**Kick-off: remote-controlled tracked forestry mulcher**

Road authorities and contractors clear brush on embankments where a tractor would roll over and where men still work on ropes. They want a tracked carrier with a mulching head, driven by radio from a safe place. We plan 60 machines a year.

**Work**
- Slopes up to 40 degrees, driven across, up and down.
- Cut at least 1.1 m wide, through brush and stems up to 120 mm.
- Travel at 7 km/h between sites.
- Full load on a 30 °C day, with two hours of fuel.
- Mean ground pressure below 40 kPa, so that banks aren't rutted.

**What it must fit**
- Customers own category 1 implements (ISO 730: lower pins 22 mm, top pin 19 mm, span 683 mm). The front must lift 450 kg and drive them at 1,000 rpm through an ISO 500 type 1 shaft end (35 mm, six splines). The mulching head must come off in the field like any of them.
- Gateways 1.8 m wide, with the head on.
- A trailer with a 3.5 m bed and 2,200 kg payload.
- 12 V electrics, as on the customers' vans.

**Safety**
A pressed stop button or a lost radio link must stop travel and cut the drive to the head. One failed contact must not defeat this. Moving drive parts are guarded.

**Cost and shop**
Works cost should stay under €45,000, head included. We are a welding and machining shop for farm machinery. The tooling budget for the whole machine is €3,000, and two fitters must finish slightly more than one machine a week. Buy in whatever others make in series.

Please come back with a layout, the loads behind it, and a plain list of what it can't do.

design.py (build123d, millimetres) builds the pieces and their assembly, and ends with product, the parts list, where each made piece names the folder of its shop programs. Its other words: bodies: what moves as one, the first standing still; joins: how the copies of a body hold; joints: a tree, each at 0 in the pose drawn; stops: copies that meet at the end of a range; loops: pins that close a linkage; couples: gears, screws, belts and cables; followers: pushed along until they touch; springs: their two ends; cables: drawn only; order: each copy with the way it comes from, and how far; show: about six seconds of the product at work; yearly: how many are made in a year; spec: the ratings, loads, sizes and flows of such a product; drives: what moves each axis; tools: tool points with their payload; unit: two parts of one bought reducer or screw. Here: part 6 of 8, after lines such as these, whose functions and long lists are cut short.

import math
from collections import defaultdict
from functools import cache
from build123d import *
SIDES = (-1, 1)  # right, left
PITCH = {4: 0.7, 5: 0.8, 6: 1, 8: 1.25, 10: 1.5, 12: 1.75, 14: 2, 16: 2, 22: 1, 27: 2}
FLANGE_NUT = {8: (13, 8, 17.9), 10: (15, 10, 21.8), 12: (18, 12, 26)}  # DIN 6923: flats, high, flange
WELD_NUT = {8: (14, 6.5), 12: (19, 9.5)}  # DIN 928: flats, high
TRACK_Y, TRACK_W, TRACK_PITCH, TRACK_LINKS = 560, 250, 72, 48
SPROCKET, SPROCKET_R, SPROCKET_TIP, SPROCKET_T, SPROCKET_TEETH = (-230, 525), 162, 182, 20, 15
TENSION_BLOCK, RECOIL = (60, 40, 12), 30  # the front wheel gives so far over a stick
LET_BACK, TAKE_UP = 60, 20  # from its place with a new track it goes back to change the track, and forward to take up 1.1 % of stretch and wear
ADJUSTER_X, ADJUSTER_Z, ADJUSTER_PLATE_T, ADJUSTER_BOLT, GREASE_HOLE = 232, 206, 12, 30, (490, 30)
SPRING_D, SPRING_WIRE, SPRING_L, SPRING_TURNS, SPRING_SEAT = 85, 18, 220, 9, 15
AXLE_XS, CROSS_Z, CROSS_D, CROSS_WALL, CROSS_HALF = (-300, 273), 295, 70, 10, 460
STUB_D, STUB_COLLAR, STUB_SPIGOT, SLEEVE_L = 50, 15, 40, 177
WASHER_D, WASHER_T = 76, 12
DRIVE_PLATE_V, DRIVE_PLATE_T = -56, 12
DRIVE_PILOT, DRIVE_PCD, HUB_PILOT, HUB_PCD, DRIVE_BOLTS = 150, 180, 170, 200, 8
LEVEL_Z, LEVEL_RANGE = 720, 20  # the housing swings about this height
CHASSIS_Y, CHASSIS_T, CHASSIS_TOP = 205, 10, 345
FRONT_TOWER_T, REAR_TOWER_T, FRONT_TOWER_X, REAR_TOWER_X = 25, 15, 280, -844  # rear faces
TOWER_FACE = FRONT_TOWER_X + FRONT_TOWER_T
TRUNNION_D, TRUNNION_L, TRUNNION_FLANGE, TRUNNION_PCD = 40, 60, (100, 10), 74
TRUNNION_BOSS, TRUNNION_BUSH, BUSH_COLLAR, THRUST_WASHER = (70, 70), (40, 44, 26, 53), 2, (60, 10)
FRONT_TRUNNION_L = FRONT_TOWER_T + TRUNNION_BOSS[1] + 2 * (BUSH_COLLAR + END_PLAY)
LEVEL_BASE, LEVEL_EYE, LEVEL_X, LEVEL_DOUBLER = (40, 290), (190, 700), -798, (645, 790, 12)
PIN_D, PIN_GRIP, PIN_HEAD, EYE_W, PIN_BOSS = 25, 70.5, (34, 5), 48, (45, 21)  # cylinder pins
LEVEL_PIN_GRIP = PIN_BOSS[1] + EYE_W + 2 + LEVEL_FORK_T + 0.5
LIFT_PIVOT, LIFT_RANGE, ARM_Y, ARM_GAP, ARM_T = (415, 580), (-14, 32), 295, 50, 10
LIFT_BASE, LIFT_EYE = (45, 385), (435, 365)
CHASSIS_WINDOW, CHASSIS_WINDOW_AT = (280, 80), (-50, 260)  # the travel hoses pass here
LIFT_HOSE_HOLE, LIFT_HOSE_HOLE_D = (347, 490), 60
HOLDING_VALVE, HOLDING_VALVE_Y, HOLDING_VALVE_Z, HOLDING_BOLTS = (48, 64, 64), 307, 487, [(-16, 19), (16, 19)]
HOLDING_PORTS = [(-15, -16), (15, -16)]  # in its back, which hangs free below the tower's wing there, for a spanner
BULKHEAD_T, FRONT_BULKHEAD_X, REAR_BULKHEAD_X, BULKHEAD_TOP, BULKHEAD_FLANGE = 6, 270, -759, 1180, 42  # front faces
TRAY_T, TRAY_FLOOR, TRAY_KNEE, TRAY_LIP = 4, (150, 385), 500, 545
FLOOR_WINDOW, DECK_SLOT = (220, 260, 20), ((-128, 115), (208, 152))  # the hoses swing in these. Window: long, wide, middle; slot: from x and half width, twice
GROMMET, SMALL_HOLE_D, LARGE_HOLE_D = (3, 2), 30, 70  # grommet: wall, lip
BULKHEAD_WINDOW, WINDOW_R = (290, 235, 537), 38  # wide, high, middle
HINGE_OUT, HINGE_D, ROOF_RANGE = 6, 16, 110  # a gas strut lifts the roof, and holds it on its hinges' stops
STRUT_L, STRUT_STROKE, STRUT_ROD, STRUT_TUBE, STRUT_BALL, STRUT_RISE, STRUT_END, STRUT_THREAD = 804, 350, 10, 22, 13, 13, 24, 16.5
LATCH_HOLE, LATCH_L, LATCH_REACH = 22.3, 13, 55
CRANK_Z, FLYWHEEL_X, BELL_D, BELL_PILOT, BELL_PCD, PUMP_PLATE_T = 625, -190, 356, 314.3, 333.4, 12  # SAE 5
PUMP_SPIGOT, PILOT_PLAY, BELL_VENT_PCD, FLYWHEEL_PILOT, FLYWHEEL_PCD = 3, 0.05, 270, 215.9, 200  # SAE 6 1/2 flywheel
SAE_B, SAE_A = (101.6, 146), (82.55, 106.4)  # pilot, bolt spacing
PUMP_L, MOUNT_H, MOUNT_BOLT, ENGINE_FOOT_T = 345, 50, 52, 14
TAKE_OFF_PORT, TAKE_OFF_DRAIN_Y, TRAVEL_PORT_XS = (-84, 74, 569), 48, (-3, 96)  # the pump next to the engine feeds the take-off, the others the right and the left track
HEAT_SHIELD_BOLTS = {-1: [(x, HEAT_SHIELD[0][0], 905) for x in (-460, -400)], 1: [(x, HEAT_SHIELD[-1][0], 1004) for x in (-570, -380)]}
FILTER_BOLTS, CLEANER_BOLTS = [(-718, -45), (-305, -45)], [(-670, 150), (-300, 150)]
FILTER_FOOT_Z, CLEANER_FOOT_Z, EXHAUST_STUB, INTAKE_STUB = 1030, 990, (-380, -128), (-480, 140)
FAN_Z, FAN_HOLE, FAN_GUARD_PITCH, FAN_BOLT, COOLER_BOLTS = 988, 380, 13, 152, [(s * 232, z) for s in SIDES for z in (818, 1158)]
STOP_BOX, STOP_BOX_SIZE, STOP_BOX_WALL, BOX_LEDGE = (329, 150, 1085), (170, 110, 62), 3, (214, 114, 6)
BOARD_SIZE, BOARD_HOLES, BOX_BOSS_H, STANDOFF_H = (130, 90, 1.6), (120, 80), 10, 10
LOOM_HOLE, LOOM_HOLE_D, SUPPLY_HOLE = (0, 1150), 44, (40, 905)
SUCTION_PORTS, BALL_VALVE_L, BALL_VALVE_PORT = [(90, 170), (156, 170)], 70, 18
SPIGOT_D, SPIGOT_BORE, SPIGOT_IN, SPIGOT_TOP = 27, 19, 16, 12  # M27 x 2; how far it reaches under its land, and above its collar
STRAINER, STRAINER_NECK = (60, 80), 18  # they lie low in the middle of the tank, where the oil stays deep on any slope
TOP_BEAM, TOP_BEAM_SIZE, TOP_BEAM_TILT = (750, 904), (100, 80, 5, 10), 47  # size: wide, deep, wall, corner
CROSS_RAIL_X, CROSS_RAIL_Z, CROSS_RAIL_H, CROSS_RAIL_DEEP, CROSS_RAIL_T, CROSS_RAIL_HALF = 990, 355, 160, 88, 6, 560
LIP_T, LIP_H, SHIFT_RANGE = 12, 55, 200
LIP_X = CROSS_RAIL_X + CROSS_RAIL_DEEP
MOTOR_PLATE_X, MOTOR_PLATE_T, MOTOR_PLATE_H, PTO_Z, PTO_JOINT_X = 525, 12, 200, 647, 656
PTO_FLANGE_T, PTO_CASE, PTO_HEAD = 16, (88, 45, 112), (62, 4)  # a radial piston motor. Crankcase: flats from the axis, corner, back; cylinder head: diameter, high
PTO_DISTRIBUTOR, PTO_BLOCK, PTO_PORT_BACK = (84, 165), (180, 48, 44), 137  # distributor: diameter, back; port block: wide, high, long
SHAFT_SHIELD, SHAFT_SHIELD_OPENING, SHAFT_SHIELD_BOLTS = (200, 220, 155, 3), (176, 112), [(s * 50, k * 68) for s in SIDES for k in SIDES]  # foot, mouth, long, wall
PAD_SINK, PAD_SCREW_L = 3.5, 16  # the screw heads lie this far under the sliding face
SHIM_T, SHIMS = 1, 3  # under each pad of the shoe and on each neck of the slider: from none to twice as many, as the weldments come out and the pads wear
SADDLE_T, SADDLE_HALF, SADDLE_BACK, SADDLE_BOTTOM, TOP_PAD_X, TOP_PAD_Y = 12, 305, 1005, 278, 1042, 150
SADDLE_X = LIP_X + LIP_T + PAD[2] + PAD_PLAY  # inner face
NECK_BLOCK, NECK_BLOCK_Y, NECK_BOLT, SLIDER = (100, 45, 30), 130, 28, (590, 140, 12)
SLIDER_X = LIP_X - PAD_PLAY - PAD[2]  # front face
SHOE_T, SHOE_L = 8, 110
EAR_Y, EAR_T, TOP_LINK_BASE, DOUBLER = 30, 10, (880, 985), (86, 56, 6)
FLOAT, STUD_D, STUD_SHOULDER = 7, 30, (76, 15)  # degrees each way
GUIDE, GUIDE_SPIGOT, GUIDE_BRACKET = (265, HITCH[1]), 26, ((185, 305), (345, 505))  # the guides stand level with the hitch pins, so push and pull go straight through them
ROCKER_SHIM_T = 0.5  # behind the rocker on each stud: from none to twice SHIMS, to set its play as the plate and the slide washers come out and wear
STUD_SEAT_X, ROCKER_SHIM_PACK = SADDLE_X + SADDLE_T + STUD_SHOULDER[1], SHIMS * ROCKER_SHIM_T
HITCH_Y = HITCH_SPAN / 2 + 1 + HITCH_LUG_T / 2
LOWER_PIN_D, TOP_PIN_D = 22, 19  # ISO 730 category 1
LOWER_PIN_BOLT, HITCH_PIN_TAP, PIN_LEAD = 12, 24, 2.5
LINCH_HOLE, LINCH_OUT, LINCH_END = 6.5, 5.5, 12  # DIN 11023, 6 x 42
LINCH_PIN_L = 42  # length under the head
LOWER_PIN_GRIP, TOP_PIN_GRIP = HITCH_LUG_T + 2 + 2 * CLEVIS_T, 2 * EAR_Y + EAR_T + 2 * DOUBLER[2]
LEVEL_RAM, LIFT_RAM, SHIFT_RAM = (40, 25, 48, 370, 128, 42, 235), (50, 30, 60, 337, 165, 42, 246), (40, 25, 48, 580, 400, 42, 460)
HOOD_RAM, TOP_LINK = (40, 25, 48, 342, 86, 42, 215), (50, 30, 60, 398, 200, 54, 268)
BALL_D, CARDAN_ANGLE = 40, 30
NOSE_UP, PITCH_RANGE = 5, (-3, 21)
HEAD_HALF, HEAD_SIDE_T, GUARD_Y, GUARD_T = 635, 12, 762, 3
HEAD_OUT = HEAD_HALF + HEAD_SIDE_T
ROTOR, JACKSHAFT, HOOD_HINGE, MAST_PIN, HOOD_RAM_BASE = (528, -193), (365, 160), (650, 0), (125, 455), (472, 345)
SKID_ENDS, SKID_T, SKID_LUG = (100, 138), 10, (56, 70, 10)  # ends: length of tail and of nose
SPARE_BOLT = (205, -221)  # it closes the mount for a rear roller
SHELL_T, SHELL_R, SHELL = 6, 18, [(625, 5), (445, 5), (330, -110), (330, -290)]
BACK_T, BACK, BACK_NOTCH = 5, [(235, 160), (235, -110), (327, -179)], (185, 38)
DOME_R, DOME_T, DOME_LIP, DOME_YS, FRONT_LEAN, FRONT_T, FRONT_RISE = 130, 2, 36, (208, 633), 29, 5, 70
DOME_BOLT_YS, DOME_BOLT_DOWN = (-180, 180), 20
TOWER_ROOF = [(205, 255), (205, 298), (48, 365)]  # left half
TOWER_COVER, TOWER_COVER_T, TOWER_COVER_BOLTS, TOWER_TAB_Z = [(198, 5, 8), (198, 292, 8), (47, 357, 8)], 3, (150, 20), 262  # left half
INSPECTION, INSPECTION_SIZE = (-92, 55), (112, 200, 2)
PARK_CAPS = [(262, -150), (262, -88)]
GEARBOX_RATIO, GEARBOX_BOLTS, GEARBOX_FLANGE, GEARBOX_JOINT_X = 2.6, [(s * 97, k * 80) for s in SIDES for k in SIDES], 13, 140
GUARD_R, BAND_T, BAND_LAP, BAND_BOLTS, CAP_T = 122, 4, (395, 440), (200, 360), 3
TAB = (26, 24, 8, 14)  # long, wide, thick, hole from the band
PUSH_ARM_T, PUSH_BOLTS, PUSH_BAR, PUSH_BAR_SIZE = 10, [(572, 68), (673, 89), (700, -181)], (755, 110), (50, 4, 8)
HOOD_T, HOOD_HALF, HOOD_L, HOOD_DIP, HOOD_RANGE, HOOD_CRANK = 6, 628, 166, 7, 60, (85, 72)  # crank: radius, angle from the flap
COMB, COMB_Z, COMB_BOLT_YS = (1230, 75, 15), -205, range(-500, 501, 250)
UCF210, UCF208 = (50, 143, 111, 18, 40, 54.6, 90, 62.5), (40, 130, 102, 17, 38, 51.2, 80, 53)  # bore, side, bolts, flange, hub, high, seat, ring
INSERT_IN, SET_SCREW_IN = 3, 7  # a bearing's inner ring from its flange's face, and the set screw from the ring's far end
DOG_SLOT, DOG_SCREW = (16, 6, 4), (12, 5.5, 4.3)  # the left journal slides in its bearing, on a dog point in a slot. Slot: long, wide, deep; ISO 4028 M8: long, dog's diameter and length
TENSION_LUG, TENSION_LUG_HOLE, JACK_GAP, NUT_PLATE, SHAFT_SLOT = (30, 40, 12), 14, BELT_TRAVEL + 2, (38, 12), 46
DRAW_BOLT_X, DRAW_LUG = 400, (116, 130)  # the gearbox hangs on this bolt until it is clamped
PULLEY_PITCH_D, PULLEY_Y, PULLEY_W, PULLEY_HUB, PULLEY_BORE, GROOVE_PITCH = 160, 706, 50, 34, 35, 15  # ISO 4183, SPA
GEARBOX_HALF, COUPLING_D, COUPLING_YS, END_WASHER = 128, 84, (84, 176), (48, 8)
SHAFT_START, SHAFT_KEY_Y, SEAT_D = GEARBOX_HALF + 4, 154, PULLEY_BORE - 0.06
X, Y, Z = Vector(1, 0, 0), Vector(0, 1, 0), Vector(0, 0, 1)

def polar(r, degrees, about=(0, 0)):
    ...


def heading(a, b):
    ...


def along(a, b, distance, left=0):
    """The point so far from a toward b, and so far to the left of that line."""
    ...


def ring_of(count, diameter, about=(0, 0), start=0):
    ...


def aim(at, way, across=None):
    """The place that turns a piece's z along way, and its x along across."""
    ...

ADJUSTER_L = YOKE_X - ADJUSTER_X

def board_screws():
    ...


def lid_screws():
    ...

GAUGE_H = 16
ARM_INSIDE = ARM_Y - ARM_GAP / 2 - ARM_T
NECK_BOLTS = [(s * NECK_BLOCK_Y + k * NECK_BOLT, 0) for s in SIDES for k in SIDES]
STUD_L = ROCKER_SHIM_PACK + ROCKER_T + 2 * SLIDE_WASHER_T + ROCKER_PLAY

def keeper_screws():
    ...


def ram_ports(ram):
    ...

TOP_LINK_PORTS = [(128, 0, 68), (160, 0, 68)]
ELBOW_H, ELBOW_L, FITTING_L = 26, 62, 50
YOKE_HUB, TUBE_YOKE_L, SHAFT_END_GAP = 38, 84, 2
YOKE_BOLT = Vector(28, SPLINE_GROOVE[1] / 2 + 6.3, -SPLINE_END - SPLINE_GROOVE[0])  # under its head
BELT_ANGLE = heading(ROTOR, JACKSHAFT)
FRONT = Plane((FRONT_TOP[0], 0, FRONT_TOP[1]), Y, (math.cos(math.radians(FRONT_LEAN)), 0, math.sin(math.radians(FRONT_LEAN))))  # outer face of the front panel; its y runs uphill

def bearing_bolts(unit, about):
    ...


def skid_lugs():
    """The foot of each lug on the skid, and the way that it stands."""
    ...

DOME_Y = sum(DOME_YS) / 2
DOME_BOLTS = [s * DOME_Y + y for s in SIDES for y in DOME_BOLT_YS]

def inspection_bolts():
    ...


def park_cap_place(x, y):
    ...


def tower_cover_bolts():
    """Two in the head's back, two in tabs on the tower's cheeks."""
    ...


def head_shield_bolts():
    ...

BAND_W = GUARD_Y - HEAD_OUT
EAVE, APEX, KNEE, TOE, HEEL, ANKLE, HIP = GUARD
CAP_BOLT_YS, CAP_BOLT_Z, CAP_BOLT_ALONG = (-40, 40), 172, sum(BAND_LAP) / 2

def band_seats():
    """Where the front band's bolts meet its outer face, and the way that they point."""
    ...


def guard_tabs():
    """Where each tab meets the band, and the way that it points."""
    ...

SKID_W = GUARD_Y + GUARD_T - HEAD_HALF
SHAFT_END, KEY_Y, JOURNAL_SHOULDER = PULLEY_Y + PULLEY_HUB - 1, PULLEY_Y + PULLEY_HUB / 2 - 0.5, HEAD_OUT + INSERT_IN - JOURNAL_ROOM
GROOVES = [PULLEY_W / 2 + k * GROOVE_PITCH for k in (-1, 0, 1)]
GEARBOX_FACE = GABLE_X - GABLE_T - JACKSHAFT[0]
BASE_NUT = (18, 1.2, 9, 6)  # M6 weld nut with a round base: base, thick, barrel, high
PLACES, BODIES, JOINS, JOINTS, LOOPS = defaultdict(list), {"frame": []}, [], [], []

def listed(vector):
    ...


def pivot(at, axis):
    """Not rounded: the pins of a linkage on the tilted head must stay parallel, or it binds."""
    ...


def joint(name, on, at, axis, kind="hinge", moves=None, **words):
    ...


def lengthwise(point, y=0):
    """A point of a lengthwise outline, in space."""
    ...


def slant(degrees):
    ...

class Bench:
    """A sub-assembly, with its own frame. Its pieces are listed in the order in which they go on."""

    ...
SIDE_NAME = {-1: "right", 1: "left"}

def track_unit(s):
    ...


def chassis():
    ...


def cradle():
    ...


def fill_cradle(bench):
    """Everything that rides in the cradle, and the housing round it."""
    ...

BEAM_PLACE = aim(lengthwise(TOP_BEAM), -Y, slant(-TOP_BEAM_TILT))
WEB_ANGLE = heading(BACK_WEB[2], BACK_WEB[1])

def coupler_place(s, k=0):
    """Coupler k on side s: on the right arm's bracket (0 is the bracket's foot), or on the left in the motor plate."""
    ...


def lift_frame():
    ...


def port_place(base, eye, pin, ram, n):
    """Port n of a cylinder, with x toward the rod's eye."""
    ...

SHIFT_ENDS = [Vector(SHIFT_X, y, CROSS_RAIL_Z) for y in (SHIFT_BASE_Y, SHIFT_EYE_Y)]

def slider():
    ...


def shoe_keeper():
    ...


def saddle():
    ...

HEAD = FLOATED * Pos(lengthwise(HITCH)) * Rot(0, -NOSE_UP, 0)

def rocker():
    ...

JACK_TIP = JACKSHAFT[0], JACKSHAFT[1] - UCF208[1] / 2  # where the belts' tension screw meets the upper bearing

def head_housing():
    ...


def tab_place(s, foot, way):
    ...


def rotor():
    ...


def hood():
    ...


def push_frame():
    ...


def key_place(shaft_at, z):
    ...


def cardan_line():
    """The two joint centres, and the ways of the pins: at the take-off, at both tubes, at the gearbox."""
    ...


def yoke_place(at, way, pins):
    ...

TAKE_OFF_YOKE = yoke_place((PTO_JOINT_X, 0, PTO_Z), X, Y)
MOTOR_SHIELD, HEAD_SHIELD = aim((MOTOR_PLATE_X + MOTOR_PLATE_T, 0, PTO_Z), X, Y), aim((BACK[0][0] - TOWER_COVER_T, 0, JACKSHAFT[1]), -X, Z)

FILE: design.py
def yoke_bolt(bench, yoke, body, shield, back):
    """It goes in from below, while the loose shield is slid back along the shaft."""
    bench.put("Flange bolt M12x55", yoke * aim(YOKE_BOLT, X), Plane(yoke).x_dir, 57, body=body, aside={shield[0]: listed(back)})


HOOD_ENDS = lengthwise(HOOD_RAM_BASE), lengthwise(polar(HOOD_CRANK[0], HOOD_CRANK[1] - HOOD_DIP, HOOD_HINGE))
HOOD_ELBOWS = [port_place(*HOOD_ENDS, Y, HOOD_RAM, n) * Rot(0, 0, 180 - turn) for n, turn in enumerate((0, 20))]
PULLEYS = defaultdict(list)

def head():
    bench, world = Bench("head", "head", HEAD), Bench("", "")
    bench.take(head_housing())
    bench.put("Counter comb", Pos(SHELL[-1][0] + SHELL_T, 0, COMB_Z), -Z, 200)
    bench.bolt(12, 20, [(SHELL[-1][0], y, COMB_Z - 25) for y in COMB_BOLT_YS], -X)
    bench.take(rotor(), -Z, 340)

    centre, ahead = lengthwise(JACKSHAFT), Plane(HEAD).x_dir
    spline_at = yoke_place(bench.point(centre), ahead, cardan_line()[4])
    gearbox = Bench("gearbox", "cross shafts", HEAD)
    gearbox.step([bench.place("Gearbox case", Pos(centre)), bench.place("Gearbox input", HEAD.inverse() * spline_at, "gearbox input"), gearbox.place("Gearbox output", aim(centre, Y))])
    for s in SIDES:  # they take up what the gearbox and the shaft bearings are set apart in height
        gearbox.put("Gear coupling", aim(centre, Y * s), Y * s, 50)
    bench.take(gearbox, -X, 480)
    bench.bolt(12, 25, [centre + (GEARBOX_FACE - GEARBOX_FLANGE, *p) for p in GEARBOX_BOLTS], -X)
    bench.bolt(10, 110, [(DRAW_BOLT_X, 0, TOWER_ROOF[-1][1])], Z)
    joint("gearbox input", "head", bench.point(centre), ahead)
    joint("cross shafts", "head", bench.point(centre), bench.way(Y))
    for s in SIDES:
        out, skin = Y * s, s * HEAD_OUT
        spindle = Bench(f"{SIDE_NAME[s]} cross shaft", "cross shafts", HEAD)
        spindle.put("Cross shaft", aim(centre, out))
        spindle.put("Key", key_place(aim(centre, out), SHAFT_KEY_Y), X, 20)
        bench.take(spindle, out, 750)
        bench.put("Nut plate", [aim((JACKSHAFT[0] + k * UCF208[2] / 2, s * HEAD_HALF, JACKSHAFT[1]), -out, Z) for k in SIDES], Z, 220)
        for piece, unit, about, body in (("Rotor bearing", UCF210, ROTOR, "rotor"), ("Shaft bearing", UCF208, JACKSHAFT, "cross shafts")):
            at = aim(lengthwise(about, skin), out, Z)
            floats = body == "rotor" and s > 0  # the right bearing alone locates the rotor; on the left it is free to grow
            ring = aim(lengthwise(about, skin), out, X if floats else Z)
            bench.step([bench.place(piece, at), bench.place(piece + " insert", ring, body)], out, 130)
            if floats:  # set in thread lock, clear of the slot's floor
                bench.put("Dog screw", ring * aim((unit[0] / 2 - DOG_SLOT[2] + 0.5 + DOG_SCREW[0], 0, unit[5] - SET_SCREW_IN), X), [X * 14, out * 100], body=body)
            else:
                bench.put("Set screw", ring * aim((unit[0] / 2 + 8, 0, unit[5] - SET_SCREW_IN), X), [Z * 12, out * 100], body=body)
            bench.bolt(14, 45, [lengthwise(p, skin + s * unit[3]) for p in bearing_bolts(unit, about)], out)
            axis = aim(lengthwise(about), out)
            bench.put("Key", key_place(axis, KEY_Y), [X * 10, out * 80], body=body)
            PULLEYS[body] += bench.put("Pulley", axis * Pos(0, 0, PULLEY_Y), out, 80, body=body)
            bench.put("End washer", axis * Pos(0, 0, PULLEY_Y + PULLEY_HUB), out, 40, body=body)
            bench.put("Flange bolt M12x25", axis * Pos(0, 0, PULLEY_Y + PULLEY_HUB + END_WASHER[1]), out, 40, body=body)
        tip, lug = lengthwise(JACK_TIP, skin + s * TENSION_LUG_HOLE), JACK_GAP + TENSION_LUG[2]
        bench.nut(10, [tip - Z * lug], -Z, [Z * -5, out * 130])
        bench.put("Flange bolt M10x70", aim(tip - Z * 70, -Z), [Z * (-lug - 12), out * 130])
        bench.put("V-belt", [aim(lengthwise(ROTOR, s * (PULLEY_Y + z)), out, slant(BELT_ANGLE)) for z in GROOVES], in_place="wound")  # over the rims, with the cross shafts let down

        front, middle = Bench(f"{SIDE_NAME[s]} front band", "head", HEAD), s * (HEAD_OUT + BAND_W / 2)
        band = front.put("Left front band" if s > 0 else "Front band", Pos(0, middle))
        front.weld_nuts(6, [lengthwise(along(KNEE, APEX, CAP_BOLT_ALONG, BAND_T), middle + y) for y in CAP_BOLT_YS], slant(heading(KNEE, APEX) + 90), band, Y)
        front.put("Guard tab", [tab_place(s, *tab) for tab in guard_tabs()[2:4]], out, 20, weld=band)
        bench.take(front, X, 60)
        for seat, way in band_seats():
            bench.bolt(8, 12, [lengthwise(seat, skin + s * TAB[3])], slant(way + 180))
        cap = Bench(f"{SIDE_NAME[s]} guard cap", "head", HEAD)
        strap = cap.put("Guard cap", Pos(0, middle))
        cap.put("Guard tab", tab_place(s, *guard_tabs()[4]), out, 20, weld=strap)
        bench.take(cap, Z, 200)
        bench.bolt(6, 12, [lengthwise(along(KNEE, APEX, CAP_BOLT_ALONG, -CAP_T), middle + y) for y in CAP_BOLT_YS], slant(heading(KNEE, APEX) - 90))
        bench.bolt(6, 12, [(EAVE[0] - CAP_T, middle + y, CAP_BOLT_Z) for y in CAP_BOLT_YS], -X)
        skid = Bench(f"{SIDE_NAME[s]} skid", "head", HEAD)
        sole = skid.put("Skid", Pos(0, s * (HEAD_HALF + SKID_W / 2)))
        lug_y = skin + s * SKID_LUG[2] / 2
        skid.put("Skid lug", [aim(lengthwise(foot, lug_y), Y, slant(way)) for foot, way in skid_lugs()], Z, 60, weld=sole)
        bench.take(skid, -Z, 140)
        bench.bolt(12, 25, [lengthwise(polar(SKID_LUG[1] - 24, way, foot), skin + s * SKID_LUG[2]) for foot, way in skid_lugs()], out)
        bench.bolt(12, 20, [lengthwise(SPARE_BOLT, skin)], out)
        bench.put("Belt cover", Pos(0, s * (GUARD_Y + GUARD_T / 2)), out, 20)
        bench.bolt(8, 12, [lengthwise(polar(TAB[3], way, foot), s * (GUARD_Y + GUARD_T)) for foot, way in guard_tabs()], out)
        bench.put("Shaft cover", Pos(0, s * DOME_Y), Z, 200)
    bench.bolt(6, 12, [(BACK[0][0] - DOME_T, y, BACK[0][1] - DOME_BOLT_DOWN) for y in DOME_BOLTS], -X)
    bench.bolt(6, 12, [FRONT.from_local_coords((y, -DOME_BOLT_DOWN, DOME_T)) for y in DOME_BOLTS], FRONT.z_dir)
    bench.put("Inspection plate", FRONT.location * Pos(INSPECTION[0], -INSPECTION[1]), FRONT.z_dir, 100)
    bench.bolt(6, 12, [FRONT.from_local_coords((*p, INSPECTION_SIZE[2])) for p in inspection_bolts()], FRONT.z_dir)
    caps = [park_cap_place(*p) for p in PARK_CAPS]
    bench.put("Park cap", caps, Plane(caps[0]).z_dir, 40)

    bench.take(hood(), X, 200)
    bench.put("Hinge rod", aim(lengthwise(HOOD_HINGE), Y), Y, 2 * HEAD_OUT + 10)
    for s in SIDES:
        bench.bolt(12, 20, [lengthwise(HOOD_HINGE, s * HEAD_OUT)], Y * s)
    bench.cylinder("Hood cylinder", "hood", HOOD_RAM, *HOOD_ENDS, Y, ("head", "hood"), slant(heading(HOOD_RAM_BASE, HOOD_HINGE) + 100), 200)
    for end, body in zip(HOOD_ENDS, ("head", "hood")):
        bench.cylinder_pin(end - Y * (EAR_Y + EAR_T / 2), Y, body)
    bench.put("Hose elbow", HOOD_ELBOWS, Plane(HOOD_ELBOWS[0]).z_dir, 60, body="hood barrel")
    bench.take(push_frame(), X, 300)
    for s in SIDES:
        bench.bolt(12, 25, [lengthwise(p, s * (HEAD_OUT + PUSH_ARM_T)) for p in PUSH_BOLTS], Y * s)

    cover, x = Bench("tower cover", "head", HEAD), BACK[0][0] - TOWER_COVER_T
    cover.weld_nuts(8, [(BACK[0][0], *p) for p in head_shield_bolts()], X, cover.put("Tower cover", Pos(BACK[0][0])))
    bench.take(cover, -X, 80)
    bench.bolt(8, 12, [(x, *p) for p in tower_cover_bolts()[2:]], -X)
    bench.bolt(8, 16, [(x, *p) for p in tower_cover_bolts()[:2]], -X)
    shield = bench.put("Shaft shield", HEAD_SHIELD, -X, 80)

    start, end, first, middle, last = cardan_line()
    line = (end - start).normalized()
    outer, inner, yoke = yoke_place(start, -line, middle), yoke_place(end, line, middle), yoke_place(end, -ahead, -last)
    parts = [("Cardan yoke", TAKE_OFF_YOKE, "take-off"), ("Cardan cross", aim(start, first.cross(middle), first), "rear cross"),
             ("Cardan outer", outer, "cardan outer"), ("Outer guard", outer, "outer guard"), ("Cardan inner", inner, "cardan inner"), ("Inner guard", inner, "inner guard"),
             ("Cardan cross", aim(end, last.cross(middle), last), "front cross"), ("Cardan yoke", yoke, "gearbox input")]
    bench.step([world.place(*part) for part in parts], -X, 260)
    yoke_bolt(bench, HEAD.inverse() * yoke, "gearbox input", shield, -ahead * 35)
    bench.put("Flange bolt M8x16", [aim((x - SHAFT_SHIELD[3], *p), -X) for p in head_shield_bolts()], -X, SHAFT_SHIELD[2] + 45)
    for guard, tube in (("outer guard", "cardan outer"), ("inner guard", "cardan inner")):
        joint(guard, tube, (start + end) / 2, line)
    joint("rear cross", "take-off", start, first, range=[-CARDAN_ANGLE, CARDAN_ANGLE])
    joint("cardan outer", "rear cross", start, middle, range=[-CARDAN_ANGLE, CARDAN_ANGLE])
    joint("cardan inner", "cardan outer", (start + end) / 2, line, "slide", range=[-70, 120])
    joint("front cross", "cardan inner", end, middle, range=[-CARDAN_ANGLE, CARDAN_ANGLE])
    LOOPS.extend({"between": ["front cross", "gearbox input"], **pivot(end + last * k * YOKE_HUB, last)} for k in SIDES)
    return bench


LINK_ENDS = lengthwise(TOP_LINK_BASE), (HEAD * Pos(lengthwise(MAST_PIN))).position
LINK_LINE = (LINK_ENDS[1] - LINK_ENDS[0]).normalized()
LINK_PLACES = [aim(at, LINK_LINE.cross(Y), LINK_LINE) for at in LINK_ENDS]
LINK_ELBOWS = [LINK_PLACES[0] * Pos(port) * Rot(0, 0, 180 + turn) for port, turn in zip(TOP_LINK_PORTS, (0, 35))]
LEVEL_ENDS = Vector(LEVEL_X, *LEVEL_BASE), Vector(LEVEL_X, *LEVEL_EYE)


def top_pin_in(bench, centre):
    bench.put("Top pin", aim(centre + Y * TOP_PIN_GRIP / 2, -Y, Z), Y, TOP_PIN_GRIP + 25)
    at = aim(centre - Y * (TOP_PIN_GRIP / 2 + LINCH_OUT) + Z * (TOP_PIN_D / 2), Z, -X)
    bench.step([bench.place("Linch pin", at), bench.place("Linch pin ring", at)], Z, LINCH_PIN_L + 5)


def machine():
    bench = Bench("machine", "frame")
    bench.take(chassis())
    bench.cylinder("Level cylinder", "level", LEVEL_RAM, *LEVEL_ENDS, -X, ("frame", "cradle"), Z, 600, balls=True)
    bench.cylinder_pin((REAR_TOWER_X, *LEVEL_BASE), X, piece="Level pin", grip=LEVEL_PIN_GRIP)
    bench.take(cradle(), Z, 450)
    for piece, x, way in (("Front trunnion", TOWER_FACE, -X), ("Trunnion", REAR_TOWER_X, X)):
        bench.put(piece, aim((x, 0, LEVEL_Z), way), -way, FRONT_TRUNNION_L + 5)
        bench.bolt(10, 25, [(x - way.X * TRUNNION_FLANGE[1], *p) for p in ring_of(4, TRUNNION_PCD, (0, LEVEL_Z), 45)], -way)
    end = Vector(TOWER_FACE - FRONT_TRUNNION_L, 0, LEVEL_Z)
    bench.put("Thrust washer", aim(end, -X), -X, 20)
    bench.bolt(16, 40, [end - X * THRUST_WASHER[1]], -X)
    joint("level", "frame", (0, 0, LEVEL_Z), X, moves="cradle", range=[-LEVEL_RANGE, LEVEL_RANGE])
    bench.body = "cradle"
    bench.cylinder_pin(LEVEL_ENDS[1] + X * (EYE_W / 2 + 1 + PIN_BOSS[1]), -X, piece="Level pin", grip=LEVEL_PIN_GRIP)
    fill_cradle(bench)

    bench.body, outside = "frame", ARM_Y + ARM_GAP / 2 + ARM_T
    for s in SIDES:
        bench.cylinder("Lift cylinder", f"{SIDE_NAME[s]} lift", LIFT_RAM, *(lengthwise(p, s * ARM_Y) for p in (LIFT_BASE, LIFT_EYE)), Y, ("frame", "lift"), X, 520)
        bench.cylinder_pin(lengthwise(LIFT_BASE, s * outside), Y * -s)
    bench.take(lift_frame(), X, 200)
    joint("lift", "frame", lengthwise(LIFT_PIVOT), -Y, range=list(LIFT_RANGE))
    bench.body = "lift"
    for s in SIDES:
        bench.put("Lift pin", aim(lengthwise(LIFT_PIVOT, s * ARM_INSIDE), Y * s), [Y * -s * 80, X * 60 + Z * 750])
        bench.bolt(16, 25, [lengthwise(LIFT_PIVOT, s * outside)], Y * s)
        bench.cylinder_pin(lengthwise(LIFT_EYE, s * outside), Y * -s)
    bench.take(slider(), -Y, 1150)
    bench.cylinder_pin(SHIFT_ENDS[0] + Z * (ARM_GAP / 2 + ARM_T), -Z, aside=Y * 80)
    joint("shift", "lift", (LIP_X, 0, CROSS_RAIL_Z), Y, "slide", "carriage", range=[-SHIFT_RANGE, SHIFT_RANGE])
    bench.body = "carriage"
    bench.take(saddle(), slant(90 - TOP_BEAM_TILT), 250)
    for k in range(SHIMS):  # they set the saddle's play on the rail's lips
        bench.put("Neck shim", [aim((SLIDER_X + NECK_BLOCK[2] + k * SHIM_T, s * NECK_BLOCK_Y, CROSS_RAIL_Z), X) for s in SIDES], -Z, 110)
    bench.bolt(12, 35, [(SADDLE_X + SADDLE_T, y, CROSS_RAIL_Z) for y, _ in NECK_BOLTS], X)
    bench.take(shoe_keeper(), Y, SHOE_L + 5)
    for at in keeper_screws():
        bench.put("Keeper screw", BEAM_PLACE * at, Plane(BEAM_PLACE * at).z_dir, 27)
    studs = [Vector(STUD_SEAT_X, *p) for p in ((-GUIDE[0], GUIDE[1]), (0, CROSS_RAIL_Z), GUIDE)]
    for k in range(SHIMS):  # they set the rocker's play between its slide washers
        bench.put("Rocker shim", [aim(p + X * k * ROCKER_SHIM_T, X) for p in studs], X, 40)
    bench.put("Slide washer", [aim(p + X * ROCKER_SHIM_PACK, X) for p in studs], X, 40)
    bench.take(rocker(), X, 40)
    ends = [p + X * STUD_L for p in studs]
    bench.put("Slide washer", [aim(p, -X) for p in ends], X, 130)
    bench.put("Axle washer", [aim(p, X) for p in ends], X, 130)
    bench.bolt(16, 40, [p + X * WASHER_T for p in ends], X)
    joint("float", "carriage", ends[1], X, moves="rocker", range=[0, 2 * FLOAT], holds_by="load")

    bench.body = "frame"
    for s in SIDES:
        bench.take(track_unit(s), Y * s, 400)
        ends = [Vector(x, s * (CROSS_HALF + STUB_COLLAR + SLEEVE_L), CROSS_Z) for x in AXLE_XS]
        bench.put("Axle washer", [aim(p, Y * s) for p in ends], Y * s, 60)
        bench.bolt(16, 40, [p + Y * s * WASHER_T for p in ends], Y * s)

    hitch = Bench("hitch", "head", HEAD)
    hitch.steps, bench.body = bench.steps, "carriage"
    link = [bench.place("Top link barrel", LINK_PLACES[0], "link barrel"), bench.place("Top link rod", LINK_PLACES[1], "link rod")]
    bench.step([*link, bench.place("Top link ball", aim(LINK_ENDS[0], Y)), hitch.place("Top link ball", aim(lengthwise(MAST_PIN), Y))], Z, 150)
    top_pin_in(bench, LINK_ENDS[0])
    shield = bench.put("Shaft shield", MOTOR_SHIELD, X, 100, body="lift")
    bench.take(head(), X, 850)
    for s in SIDES:
        hitch.put("Lower pin", aim(Y * s * (HITCH_Y + LOWER_PIN_GRIP / 2), Y * -s), Y * s, LOWER_PIN_GRIP + 5)
        hitch.bolt(LOWER_PIN_BOLT, 20, [Y * s * (HITCH_Y - LOWER_PIN_GRIP / 2)], Y * -s)
    top_pin_in(hitch, lengthwise(MAST_PIN))
    yoke_bolt(bench, TAKE_OFF_YOKE, "take-off", shield, X * 60)
    for s in SIDES:
        bench.put("Flange bolt M8x16", [MOTOR_SHIELD * Pos(y, z, SHAFT_SHIELD[3]) for y, z in SHAFT_SHIELD_BOLTS if s * y > 0], [X * 300, Y * s * 80, Z * 900], body="lift")
    out = (LINK_ENDS[1] - LINK_ENDS[0]).length - TOP_LINK[3]
    joint("pitch", "rocker", HEAD.position, hitch.way(Y), moves="head", range=list(PITCH_RANGE))
    joint("link barrel", "carriage", LINK_ENDS[0], LINK_LINE, "ball", range=[-25, 25])
    joint("link rod", "link barrel", LINK_ENDS[1], LINK_LINE, "slide", range=[round(-out, 1), round(TOP_LINK[4] - out, 1)])
    LOOPS.append({"between": ["link rod", "head"], **pivot(LINK_ENDS[1], hitch.way(Y)), "type": "ball"})
    for at in LINK_ELBOWS:
        bench.put("Hose elbow", at, Plane(at).z_dir, 40, body="link barrel")
    return bench.steps


ORDER = machine()

# ======== What the pieces are

GREY, ORANGE, ZINC, BLACK = "#343c42 paint", "#ee6a14 paint", "zinc steel", "#1c1e20 paint"
S235, S355, WEAR, C45, CRMO = "mild steel S235", "structural steel S355", "wear steel 450 HB", "steel C45", "alloy steel 42CrMo4"
MADE = [
    (S235, GREY, "Belly plate, Tray, Deck, Right wall, Left wall, Right front wall, Left front wall, Nose, Handle, Tail panel, Roof, Strut bracket, Battery frame, Fuel pipe, Clean-out ring, Oil baffle, Box ledge, Battery shelf, Service hatch, "
                 "Oil tank body, Oil tank back, Oil tank end, Oil tank lid, Filter ring, Suction spigot, Suction pipe, Oil boss, Tank boss, Fuel tank back, Fuel tank pan, Fuel tank end, Filler neck, Track beam, "
                 "Track shield, Shield post, Back web, Front web, Coupler bracket, Hoop socket, Hose post, Head front, Tower roof, Tower cover, Rear band, Front band, Left front band, Guard cap, Guard tab, Balance weight, Horn plate, Skid lug"),
    (S355, GREY, "Chassis side, Cross tube, Cross box, Cross box end, Front tower, Rear tower, Pin boss, Cylinder bearer, Stub axle, Lift lug, Lift boss, Rear bulkhead, Level doubler, Front bulkhead, Thrust rib, Level fork, Level bearer, Tower rib, Trunnion boss, Pump plate, Top rail, "
                 "Rear cheek, Front cheek, Adjuster plate, Fork yoke, Fork arm, Axle sleeve, Drive plate, Drive gusset, Tension lug, Cross rail, Shift doubler, Shift lug, Rail lip, Arm plate, Top beam, Motor plate, Slider, Slider neck, "
                 "Saddle, Hoop, Shoe, Shoe keeper, Rocker stud, Guide bracket, Guide stud, Link ear, Pin doubler, Rocker, Hitch lug, Head back, Hitch rib, Tower cheek, Gearbox plate, Mast plate, "
                 "Clevis plate, Clevis web, Clevis brace, Head side, Bearing plate, Rotor tube, Rotor disc, Tooth holder, Bite limiter, Hood tube, Hood flap, Hood edge, Hood lug, Push bar, Push arm"),
    (S355, ZINC, "Axle washer, End washer, Thrust washer, Tension block, Nut plate, Wheel spacer, Wheel washer"),
    (S235, ZINC, "Battery clamp, Cover post, Lamp bracket, Inspection plate"),
    ("steel DC01", ORANGE, "Right cover, Left cover, Belt cover, Shaft cover"),
    (WEAR, GREY, "Sprocket, Rotor shell, Skid, Counter comb"),
    (C45, GREY, "Roller"),
    (C45, "blackened steel", "Roller axle, End axle, Cross shaft, Rotor journal, Pulley"),
    (C45, ZINC, "Hinge rod"),
    (C45, "chrome", "Dust cap"),
    (CRMO, ZINC, "Cylinder pin, Level pin, Lift pin, Trunnion, Front trunnion, Lower pin, Top pin"),
    (CRMO, "steel", "Tooth"),
    ("ductile iron", GREY, "End wheel"),
    ("acetal (POM)", "black plastic", "Wear pad, Slide washer"),
    ("stainless steel 304", "stainless steel", "Exhaust pipe, Heat shield, Pad shim, Neck shim, Rocker shim"),
    ("FR4", "green plastic", "Stop relay board"),
]
PIECES = {name: {"folder": name.lower().replace(" ", "_").replace("-", "_"), "material": material, "finish": finish} for material, finish, names in MADE for name in names.split(", ")}


def thread(male, d, start, way, length):
    return {"male": male, "d": d, "pitch": PITCH[d], "from": listed(start), "to": listed(Vector(start) + way * length)}


def tapped(d, starts, way, length):
    return [thread(False, d, start, way, length) for start in starts]


def stud(d, length, top=0):
    return [thread(True, d, (0, 0, top), -Z, length + top)]


def buy(name, *parts):
    """One bought unit. Each of its parts: piece, material, finish, grams and, if it has any, threads."""
    for piece, material, finish, grams, *threads in parts:
        PIECES[piece] = {"bought": name, "material": material, "finish": finish, "grams": grams, **({"threads": threads[0]} if threads else {})}


def ram_threads(ram):
    return tapped(12, [(x, 0, ram[2] / 2 + 12) for x in ram_ports(ram)], -Z, 10)


buy(f"rubber track {TRACK_W} x {TRACK_PITCH} x {TRACK_LINKS}, steel cords and cores", ("Track", "rubber", "black rubber", 62000))
buy("hydraulic travel drive: 30 cc piston motor, planetary gearbox 18:1, spring-applied brake, 2450 Nm at 300 bar",
    ("Travel motor", "ductile iron", BLACK, 17000, tapped(12, [(*p, DRIVE_PLATE_V + DRIVE_PLATE_T / 2) for p in ring_of(DRIVE_BOLTS, DRIVE_PCD)], Z, 16)),
    ("Travel hub", "steel", BLACK, 13000, tapped(12, [(*p, -SPROCKET_T / 2) for p in ring_of(DRIVE_BOLTS, HUB_PCD)], -Z, 22)))
buy("diesel engine, 4 cylinders, 2.2 l, 36 kW at 2800 rpm, Stage V, SAE 5 housing, with 12 V starter, 90 A alternator and control unit",
    ("Engine", "cast iron", "#4a5058 paint", 205000, [*tapped(8, [(*p, FILTER_FOOT_Z) for p in FILTER_BOLTS] + [(*p, CLEANER_FOOT_Z) for p in CLEANER_BOLTS], -Z, 20),
     *tapped(10, [(FLYWHEEL_X, *p) for p in ring_of(8, BELL_PCD, (0, CRANK_Z), 22.5)], -X, 25), *tapped(8, [(FLYWHEEL_X - 45, *p) for p in ring_of(6, FLYWHEEL_PCD, (0, CRANK_Z))], -X, 20),
     *(hole for s, bolts in HEAT_SHIELD_BOLTS.items() for hole in tapped(8, bolts, Y * -s, 16))]))
buy("diesel particulate filter with oxidation catalyst, 36 kW", ("Exhaust filter", "stainless steel", "stainless steel", 13000))
buy("exhaust sleeve clamp 50 x 30", ("Exhaust clamp", "stainless steel", "stainless steel", 40))
buy("air cleaner with pre-filter, 3 m3/min", ("Air cleaner", "PP", "black plastic", 2600))
buy("flywheel flange coupling SAE 6 1/2, 13-tooth spline, 300 Nm", ("Flywheel coupling", "PA6-GF30", "black plastic", 1300))
buy("triple axial piston pump 32 + 28 + 28 cc, closed circuit, with charge pump and 300 bar relief valves, 12 V proportional control, SAE B",
    ("Triple pump", "ductile iron", BLACK, 44000, tapped(10, [(*p, PUMP_L) for p in ring_of(2, SAE_A[1])], -Z, 18)))
buy("gear pump 8 cc, 180 bar, SAE A", ("Gear pump", "aluminium", "aluminium", 2400))
buy("captive engine mount with snubber cup, 100 kg, 50 high, M12, two-bolt flange", ("Mount foot", "steel", ZINC, 320), ("Mount rubber", "rubber", "black rubber", 200),
    ("Mount top", "steel", ZINC, 112, tapped(12, [(0, 0, MOUNT_H)], -Z, 12)))
buy("combined water and oil cooler with fan shroud and 1 bar filler cap, 500 x 390 x 76, 44 kW at 0.86 m3/s and 70 K",
    ("Cooler", "aluminium", BLACK, 19000, tapped(8, [(0, y, z - FAN_Z) for y, z in COOLER_BOLTS], -X, 14)))
buy("coolant recovery bottle 0.6 l with vented cap, dip tube and sleeved feet", ("Coolant bottle", "PP", "white plastic", 200))
buy("reversing brushless fan motor 12 V 600 W, IP68, with 375 mm fan, guard and driver, 0.86 m3/s at 300 Pa", ("Fan motor", "aluminium", BLACK, 2700), ("Fan", "PA6-GF30", "black plastic", 700))
buy("starter battery 12 V 60 Ah AGM, EN 50342 L2", ("Battery", "PP", "black plastic", 17500))
buy("battery terminal clamp with cover and two fuses, 25 A and 70 A", ("Fused terminal", "brass", "#c0281e plastic", 190))
buy("battery terminal clamp", ("Battery terminal", "brass", "tinned brass", 70))
buy("load-sensing valve block for a fixed pump: inlet with unloader and relief valve 180 bar; five proportional 4/3 sections with 12 V 1.2 A coils, pressure compensators and stroke limiters, "
    "set to level 1.3, lift 8.4, shift 6, pitch 9.3 and hood 3.2 l/min outward and as the rod leaves inward; the lift's open to tank in the middle; "
    "pilot check and port relief valves for level 165, shift 130, hood 80 bar", ("Valve block", "steel", ZINC, 16000))
buy("3/2 solenoid valve 12 V, 1.2 A, 40 bar, spring return to drain", ("Brake valve", "steel", ZINC, 1100))
buy("battery isolator 12 V, 300 A, with removable key, IP67", ("Isolator", "PA6-GF30", "#c0281e plastic", 260))
buy("fuel tank valve with its seals and hollow bolts: normally closed 12 V seats for two pick-ups and the return, and a level sender",
    ("Fuel valve", "aluminium", "aluminium", 480), ("Fuel valve bolt", "steel", ZINC, 17, stud(8, GAUGE_H + 10, -GAUGE_H + 2)))
buy("diesel filter 5 micron with water separator and self-priming 12 V lift pump", ("Fuel filter", "aluminium", "aluminium", 1100))
buy("drain plug M8 with sealing ring", ("Fuel drain plug", "steel", ZINC, 14, stud(8, 12)))
buy("magnetic drain plug M16", ("Oil drain plug", "steel", ZINC, 70, stud(16, 12)))
buy("ball valve DN 20, port M27 x 2, with a hose tail", ("Ball valve", "brass", "brass", 480, tapped(SPIGOT_D, [(0, 0, 0)], -Z, BALL_VALVE_PORT)))
buy("suction strainer 125 micron, 30 l/min, port M27 x 2", ("Suction strainer", "stainless steel", "stainless steel", 180, tapped(SPIGOT_D, [(0, 0, -STRAINER_NECK)], Z, STRAINER_NECK + 3)))
buy("butt-weld elbow 90 degrees, 26.9 x 4, radius 29, EN 10253-2", ("Suction elbow", "mild steel", GREY, 105))
buy("bonded seal M16, 16.7 x 24 x 1.5, nitrile, 400 bar", ("Plug seal ring", "steel", ZINC, 1.9), ("Plug seal lip", "rubber NBR", "black rubber", 0.14))
buy("bonded seal G 3/4 and M27, 27.05 x 34.93 x 2.49, nitrile, 400 bar", ("Spigot seal ring", "steel", ZINC, 5), ("Spigot seal lip", "rubber NBR", "black rubber", 0.4))
buy("tank cleaning cover 158 with its NBR gasket, six holes", ("Clean-out cover", "steel", ZINC, 610), ("Clean-out gasket", "rubber NBR", "black rubber", 28))
buy("enclosure 170 x 110 x 66, IP67, with clear gasketed lid, five cable glands and a vent membrane",
    ("Stop box", "PC", "light grey plastic", 260, [*tapped(4, [(*p, BOX_BOSS_H) for p in board_screws()], -Z, 9), *tapped(4, [(*p, STOP_BOX_SIZE[2]) for p in lid_screws()], -Z, 12)]),
    ("Stop box lid", "PC", "clear", 90))
buy("double load-holding valve, 40 l/min, 210 bar, with a built-in 12 V seat valve that bypasses it for float", ("Holding valve", "steel", ZINC, 1400, tapped(12, [(*p, 0) for p in HOLDING_PORTS], Z, 10)))
buy("tank-top return filter with outlet tube and diffuser, 10 micron, 100 l/min", ("Oil filter", "aluminium", "aluminium", 1600))
buy("filler breather M16 with its gasket", ("Oil breather", "PA6", "black plastic", 70, stud(16, 18)))
buy("oil level gauge with its seals and hollow bolts, 127 apart", ("Level gauge", "aluminium", "aluminium", 130), ("Gauge bolt", "steel", ZINC, 17, stud(8, GAUGE_H + 10, -GAUGE_H + 2)))
buy("expanding fuel cap with flip lever and roll-over vent valve, for a 40 mm neck", ("Fuel cap", "rubber NBR", "black rubber", 100))
buy("mobile machine controller 12 V, CAN, 32 PWM outputs of 3 A in three supply groups", ("Controller", "aluminium", "aluminium", 1100))
buy("radio control receiver 2.4 GHz, 12 V, CAN, with two force-guided stop contacts", ("Receiver", "PA6", "black plastic", 350))

buy("inclinometer, two axes, 12 V, CAN", ("Tilt sensor", "aluminium", "aluminium", 130))
buy("engine display 4.3 inch, 12 V, CAN, with start key", ("Display", "PC", "black plastic", 450))
buy("puck antenna 2.4 GHz, M12 stud", ("Antenna", "ASA", "black plastic", 110, stud(12, 20)))
buy("flat LED beacon 12 V 10 W, M12 stud", ("Beacon base", "PC", "black plastic", 150, stud(12, 20)), ("Beacon lens", "PC", "#f59a12 plastic", 70))
buy("latching mushroom stop switch for a 22 mm hole, IP67, two break contacts", ("Stop button", "PA6", "#c0281e plastic", 55, stud(22, 13)), ("Stop button nut", "PA6", "black plastic", 2, tapped(22, [(0, 0, 0)], Z, 6)))
buy("document canister 90 x 320 with screw lid", ("Manual canister", "PP", "black plastic", 450))
buy("quarter-turn latch with star knob and detent, for a 22 mm hole", ("Roof knob", "PA6", "black plastic", 45, tapped(6, [(0, 0, -LATCH_L - 0.2)], Z, 12)),
    ("Latch housing", "zinc", BLACK, 35, stud(22, LATCH_L)), ("Latch nut", "steel", ZINC, 12, tapped(22, [(0, 0, 0)], Z, 6)), ("Latch cam", "steel", ZINC, 30))
buy(f"cast corner hinge 48 x 48 x 56 with a stop at {ROOF_RANGE} degrees", ("Roof bracket", "steel", BLACK, 340), ("Roof leaf", "steel", BLACK, 140))
buy(f"gas spring {STRUT_ROD}/{STRUT_TUBE}, stroke {STRUT_STROKE}, length {STRUT_L}, 600 N, with end damping, ball sockets and M8 studs",
    ("Strut tube", "steel", BLACK, 320), ("Strut rod", "steel", "chrome", 270), ("Strut stud", "steel", ZINC, 15, stud(8, STRUT_THREAD)))
buy(f"double-acting hydraulic cylinder, bore {LEVEL_RAM[0]}, rod {LEVEL_RAM[1]}, stroke {LEVEL_RAM[4]}, {LEVEL_RAM[3]} closed, greased ball eyes for {PIN_D} mm pins, 180 bar",
    ("Level cylinder barrel", "steel", BLACK, 2400, ram_threads(LEVEL_RAM)), ("Level cylinder rod", "steel", "chrome", 1650), ("Level cylinder ball", "steel", ZINC, 150))
for piece, ram, colour, grams in (("Lift cylinder", LIFT_RAM, BLACK, (4100, 2200)),
                                  ("Shift cylinder", SHIFT_RAM, BLACK, (3300, 2600)), ("Hood cylinder", HOOD_RAM, ORANGE, (2300, 1600))):
    valved = ram == LIFT_RAM
    buy(f"double-acting hydraulic cylinder, bore {ram[0]}, rod {ram[1]}, stroke {ram[4]}, {ram[3]} closed, bushed and greased 25 mm eyes, 180 bar" + ", with hose-burst valves" * valved,
        (f"{piece} barrel", "steel", colour, grams[0], [] if valved else ram_threads(ram)), (f"{piece} rod", "steel", "chrome", grams[1]))
buy("hydraulic cylinder 50/30 x 200, top link with category 1 ball ends and pilot check valve, 180 bar",
    ("Top link barrel", "steel", BLACK, 4700, tapped(12, TOP_LINK_PORTS, -Z, 10)), ("Top link rod", "steel", "chrome", 2500), ("Top link ball", "steel", ZINC, 170))
buy("hose elbow 90 degrees, M12, for 6 mm hose", ("Hose elbow", "steel", ZINC, 110, stud(12, 8)))
buy("straight hose fitting, M12, for 6 mm hose", ("Hose fitting", "steel", ZINC, 90, stud(12, 8)))
buy("flat-face hydraulic coupler pair, 10 mm, M16 bulkhead", ("Coupler", "steel", ZINC, 450, stud(16, 20)), ("Coupler sleeve", "aluminium", "#c0281e paint", 30),
    ("Coupler nut", "steel", ZINC, 10, tapped(16, [(0, 0, 0)], Z, 6)))
buy("screw cap with M12 stud", ("Park cap", "PA6", "#b8323c plastic", 70, stud(12, 15)))
buy("hydraulic radial piston motor, five cylinders, 80 cc, with a 250 bar brake valve from return to inlet, 350 Nm at 300 bar, 1000 rpm, SAE B, shaft ISO 500 type 1",
    ("Take-off motor", "ductile iron", BLACK, 22300, tapped(12, [(*p, 0) for p in ring_of(2, SAE_B[1])], -Z, PTO_FLANGE_T)), ("Take-off shaft", "steel", "steel", 1200))
buy("guarded telescopic cardan shaft, 460 Nm, bolted yokes ISO 500 type 1, guard ISO 5674 with two chains",
    ("Cardan yoke", "steel", BLACK, 1400, tapped(12, [YOKE_BOLT - X * (YOKE_BOLT.X + 10)], -X, YOKE_BOLT.X - 10)), ("Cardan cross", "steel", "steel", 450),
    ("Cardan outer", "steel", BLACK, 2600), ("Cardan inner", "steel", BLACK, 2500), ("Outer guard", "HDPE", "#2e3640 plastic", 420), ("Inner guard", "HDPE", "#2e3640 plastic", 400))
buy("take-off guard cone 220 x 155, four holes", ("Shaft shield", "HDPE", "black plastic", 340))
buy("bevel gearbox 1:2.6, 40 kW, input ISO 500 type 1, two keyed 35 mm outputs, slotted foot with a lug for the draw bolt",
    ("Gearbox case", "ductile iron", BLACK, 13500, tapped(10, [(DRAW_BOLT_X - JACKSHAFT[0], 0, DRAW_LUG[0])], Z, DRAW_LUG[1] - DRAW_LUG[0])),
    ("Gearbox input", "steel", "steel", 2500), ("Gearbox output", "steel", "steel", 2800))
buy("flex-rigid gear coupling, keyed 35 mm bores, 1 degree, 1000 Nm", ("Gear coupling", "steel", "blackened steel", 2300))
for piece, size, unit, grams in (("Rotor bearing", "UCF210", UCF210, (2100, 351)), ("Shaft bearing", "UCF208", UCF208, (1600, 300))):
    buy(f"four-bolt flange bearing {size}, bore {unit[0]}", (piece, "cast iron", BLACK, grams[0]),
        (f"{piece} insert", "steel", "steel", grams[1], tapped(8, [(unit[7] / 2, 0, unit[5] - SET_SCREW_IN)], -X, (unit[7] - unit[0]) / 2)))
buy("dog-point set screw ISO 4028 M8 x 12, with a locking patch", ("Dog screw", "steel, class 45H", "blackened steel", 3.2, stud(8, DOG_SCREW[0] - DOG_SCREW[2])))
buy("cogged narrow V-belt XPA 1282, 12.7 x 10", ("V-belt", "rubber", "black rubber", 140))
buy("double-row ball bearing 3205-2RS, 25 x 52 x 20.6", ("End bearing inner ring", "steel", "steel", 60), ("End bearing outer ring", "steel", "steel", 120))
buy("double-row ball bearing 4205-2RS, 25 x 52 x 18", ("Roller bearing inner ring", "steel", "steel", 55), ("Roller bearing outer ring", "steel", "steel", 115))
buy("rotary shaft seal 35 x 52 x 7, type AS, nbr", ("Wheel seal", "rubber", "black rubber", 17.9))
buy(f"grease track adjuster with recoil spring {SPRING_WIRE} x {SPRING_D}, free length 250, preload 14 kN, {RECOIL} mm recoil, {LET_BACK + TAKE_UP} mm adjustment",
    ("Adjuster seat", "steel", BLACK, 800, tapped(10, [(s * ADJUSTER_BOLT, 0, 0) for s in SIDES], Z, SPRING_SEAT)), ("Recoil spring", "spring steel", BLACK, 3600),
    ("Adjuster cylinder", "steel", BLACK, 2600, tapped(12, [(0, 0, ADJUSTER_L)], -Z, 22)))
for piece, hole_d, t, grams in (("Tray grommet", LARGE_HOLE_D, TRAY_T, 11), ("Rear grommet", LARGE_HOLE_D, BULKHEAD_T, 12), ("Loom grommet", LOOM_HOLE_D, BULKHEAD_T, 7),
                                ("Small grommet", SMALL_HOLE_D, BULKHEAD_T, 5), ("Chassis grommet", LIFT_HOSE_HOLE_D, CHASSIS_T, 13)):
    buy(f"rubber grommet for a {hole_d} mm hole, {t} mm panel", (piece, "rubber", "black rubber", grams))
for piece, (wide, high, *_), t, grams in (("Window trim", BULKHEAD_WINDOW, BULKHEAD_T, 56), ("Floor trim", FLOOR_WINDOW, TRAY_T, 45), ("Chassis trim", CHASSIS_WINDOW, CHASSIS_T, 46)):
    buy(f"rubber edge trim for {t} mm sheet, {2 * (wide + high) - (8 - math.tau) * WINDOW_R:.0f} long", (piece, "rubber", "black rubber", grams))
buy("parallel key DIN6885 A 10 x 8 x 28, steel C45", ("Key", C45, "steel", 16))
buy("steel-backed PTFE collar bush, bore 30, outside 34, 16 long", ("Lift bush", "steel", "bronze", 32))
buy("steel-backed PTFE collar bush, bore 40, outside 44, 26 long", ("Trunnion bush", "steel", "bronze", 64))
buy("spherical plain bearing GE 30 UK, 30 x 47 x 22, steel on PTFE, 65 kN", ("Rocker bearing ring", "steel", "steel", 88), ("Rocker bearing ball", "steel", "chrome", 72))
buy("wrapped composite bush 20 x 23 x 25", ("Hood bush", "steel", "bronze", 20))
buy("shaft circlip DIN 471 25 x 1.2, groove 23.9 x 1.3", ("Circlip", "spring steel", "blackened steel", 1.8))
buy("linch pin 6 x 42, shaft up to 28, DIN 11023", ("Linch pin", "mild steel", ZINC, 13.9), ("Linch pin ring", "spring steel", ZINC, 10.0))
buy("shim ring DIN 988 30 x 42, 2 thick, or as the gap asks", ("Lift shim", "steel", "steel", 10.6))
buy("rotating eye bolt M12 x 25, class 10.9, tightened by its socket, lashing capacity 1500 daN in any direction", ("Lashing eye", "steel, class 10.9", ZINC, 190, stud(12, 25)))
buy("brass spacer pillar M4, 10 high, with stud and tapped hole", ("Standoff", "brass", "brass", 3.6, [*stud(4, 8), *tapped(4, [(0, 0, STANDOFF_H)], -Z, 7)]))
for d, grams in ((8, 7.9), (10, 12.9), (12, 22.3)):
    buy(f"serrated flange nut M{d}, class 8, zinc plated, DIN 6923", (f"Flange nut M{d}", "steel, class 8", ZINC, grams, tapped(d, [(0, 0, 0)], Z, FLANGE_NUT[d][1])))
buy("round-base weld nut M6, unplated, base 18, 6 high", ("Weld nut M6", "mild steel", GREY, 3.5, tapped(6, [(0, 0, 0)], Z, BASE_NUT[3])))
for d, grams in ((8, 7.4), (12, 18.5)):
    buy(f"square weld nut M{d}, unplated, DIN 928", (f"Weld nut M{d}", "mild steel", GREY, grams, tapped(d, [(0, 0, 0)], Z, WELD_NUT[d][1])))
BOLT_HEAD_GRAMS = {6: 4.7, 8: 9.2, 10: 14.1, 12: 22.9, 14: 34, 16: 50.7}
for piece in PLACES:
    if piece.startswith("Flange bolt"):
        d, length = map(int, piece.split("M")[1].split("x"))
        grams = round(BOLT_HEAD_GRAMS[d] + math.pi * d * d / 4 * length * 0.00785, 1)
        buy(f"serrated hex flange bolt M{d} x {length}, class 8.8, zinc plated, DIN 6921", (piece, "steel, class 8.8", ZINC, grams, stud(d, length, -2 * PITCH[d])))
PIECES.update({piece: {"bought": name} for piece, name in (("Set screw", "ISO4026 M8x8"), ("Pad screw", f"ISO10642 M5x{PAD_SCREW_L}"), ("Keeper screw", "ISO10642 M10x25"), ("Board screw", "ISO7045 M4x6"), ("Lid screw", "ISO7045 M4x12"))})
for piece in ("Track", "V-belt", "Circlip", *(piece for piece in PLACES if piece.endswith(("grommet", "trim")))):
    PIECES[piece]["flexible"] = True

# ======== Hoses and wiring
# Oil: the triple pump feeds the two travel drives (75 l/min each) and the take-off motor (85 l/min) in closed circuits. What leaks in the
#   motors comes back to its case, and from there through cooler and filter to the tank. Its charge pressure lifts the travel brakes
#   through the brake valve, only while a stick is off centre; without current the valve drains them and their springs hold the machine.
#   The gear pump (21 l/min) feeds the valve block, whose proportional sections meter the level, lift, shift, pitch and hood cylinders;
#   its unloader sends the rest to the tank at 10 bar. The main hoses are compact spiral hose in guard sleeves, DN 12 and DN 16, which bend to 90 and 100.
#   In float the seat valves in the two holding valves open the lift cylinders to the tank, and the head rides on its skids.
#   When its pump centres, the take-off motor pumps against the brake valve in its port block, and so stops the rotor.
# Cooling: the fan draws 0.86 m3/s in through roof and side walls, and blows it out through cooler and tail: 44 kW at 30 C, against 38 kW at full load.
#   The engine's water is filled at the cooler's cap. As it warms, the cap lets it over into the recovery bottle, and draws it back as it cools.
# Fuel: the controller opens one tank at a time, at the pick-up that the cradle's inclinometer shows to be the lower. The tanks are never joined,
#   and both are shut when the engine stands. From the left tank's valve the fuel goes through the filter to the injection pump, and back.
# Rails: 12 V from the 60 Ah battery and the 90 A alternator. Every return goes through the isolator, in the minus lead.
#   Starter: 250 A, straight from the battery on 35 mm2; the return is the earth lead on the flywheel housing.
#   Fan: 50 A on two cores of 10 mm2, from the 70 A fuse on the battery's terminal; the controller commands its driver by a lead of its own.
#   The board takes 18.7 A at most, on two cores of 4 mm2 from the 25 A fuse on the terminal to J1 (23 A). Each valve coil takes 1.2 A.
#   Logic, 2 A: fuse F1 (3 A), J4 to the controller; from there to receiver, inclinometers, display and beacon.
#   Rail A, 4.8 A: F2 (7.5 A), relays K1 and K2 (8 A), J4; one coil of each of the three pumps, the brake valve, and the engine's run signal.
#   Rail B, 4.8 A: F3 (7.5 A), relays K3 and K4 (8 A), J4; the valve block's ten coils, of which the controller lets four work at once.
#   Rail C, 6.8 A: F5 (10 A), relay K5 (16 A), J5; two float seats, two fuel seats and the lift pump (2 A).
#   Stop: two channels, each through one contact of the stop button (J2) and one of the receiver (J3). One feeds K1 and K3, the other is the
#   return of K2 and K4, so a short between them blows F4. If either opens, the pumps centre, the brakes close, the valves shut and the engine
#   stops. Only the start key picks the relays up again, and only through the break contacts of all four, so a welded contact bars the start.
#   K1 to K4 are Finder 50.12, forcibly guided to EN 61810-3: each switches on one pole's make contact and reports on the other pole's break contact.
CABLES = []


def run(d, leave, arrive, *stretches, finish="black rubber"):
    """A hose or lead. Each stretch is a body and the points that it carries; leave and arrive are the ways at its two ends."""
    stops = [(body, Vector(p)) for body, *points in stretches for p in points]
    ways = [(b - a).normalized() + (c - b).normalized() for (_, a), (_, b), (_, c) in zip(stops, stops[1:], stops[2:])]
    ways = [Vector(leave), *ways, Vector(arrive)]
    CABLES.append({"d": d, "finish": finish, "through": [[body, listed(p), listed(way.normalized())] for (body, p), way in zip(stops, ways)]})


def elbow_end(at):
    return (at * Pos(ELBOW_L, 0, ELBOW_H)).position


def coupler_end(s, k, z):
    return (coupler_place(s, k) * Pos(0, 0, z)).position


def from_valves(row, k):
    """From the front of the valve block to the window in the front bulkhead."""
    z = 546 + 15 * row
    return "cradle", (172, -161 + 11 * k, z), (222, -128 + 11 * k, z), (272, -92 + 11 * k, z)


def take_off_hose(d, y, z):
    """One long bow under the deck, from the pump to the motor's port block, close to the lift's pivot."""
    run(d, X - Z, X + Z, ("cradle", (TAKE_OFF_PORT[0], y, z), (155, y, 432)), ("lift", (MOTOR_PLATE_X - PTO_PORT_BACK, y, PTO_Z - PTO_BLOCK[1] / 2)))


UPHILL, HOLDING_SIDE = slant(WEB_ANGLE), HOLDING_VALVE_Y - HOLDING_VALVE[1] / 2
for port, x in ((-10, 5), (33, 35)):  # charge pressure to the brake valve, and its drain
    run(10, Y, Y, ("cradle", (port, 58, 585), (x, 125, 552)))
PUMP_UNDER, BOW_Z, BOW_Y = CRANK_Z - 68, 452, 12
BRAKE_LINES = {-1: [(16, 125, 535), (20, 50, 534), (27, -2, 500)], 1: [(38, 125, 535), (46, 62, 532), (56, 20, 497)]}
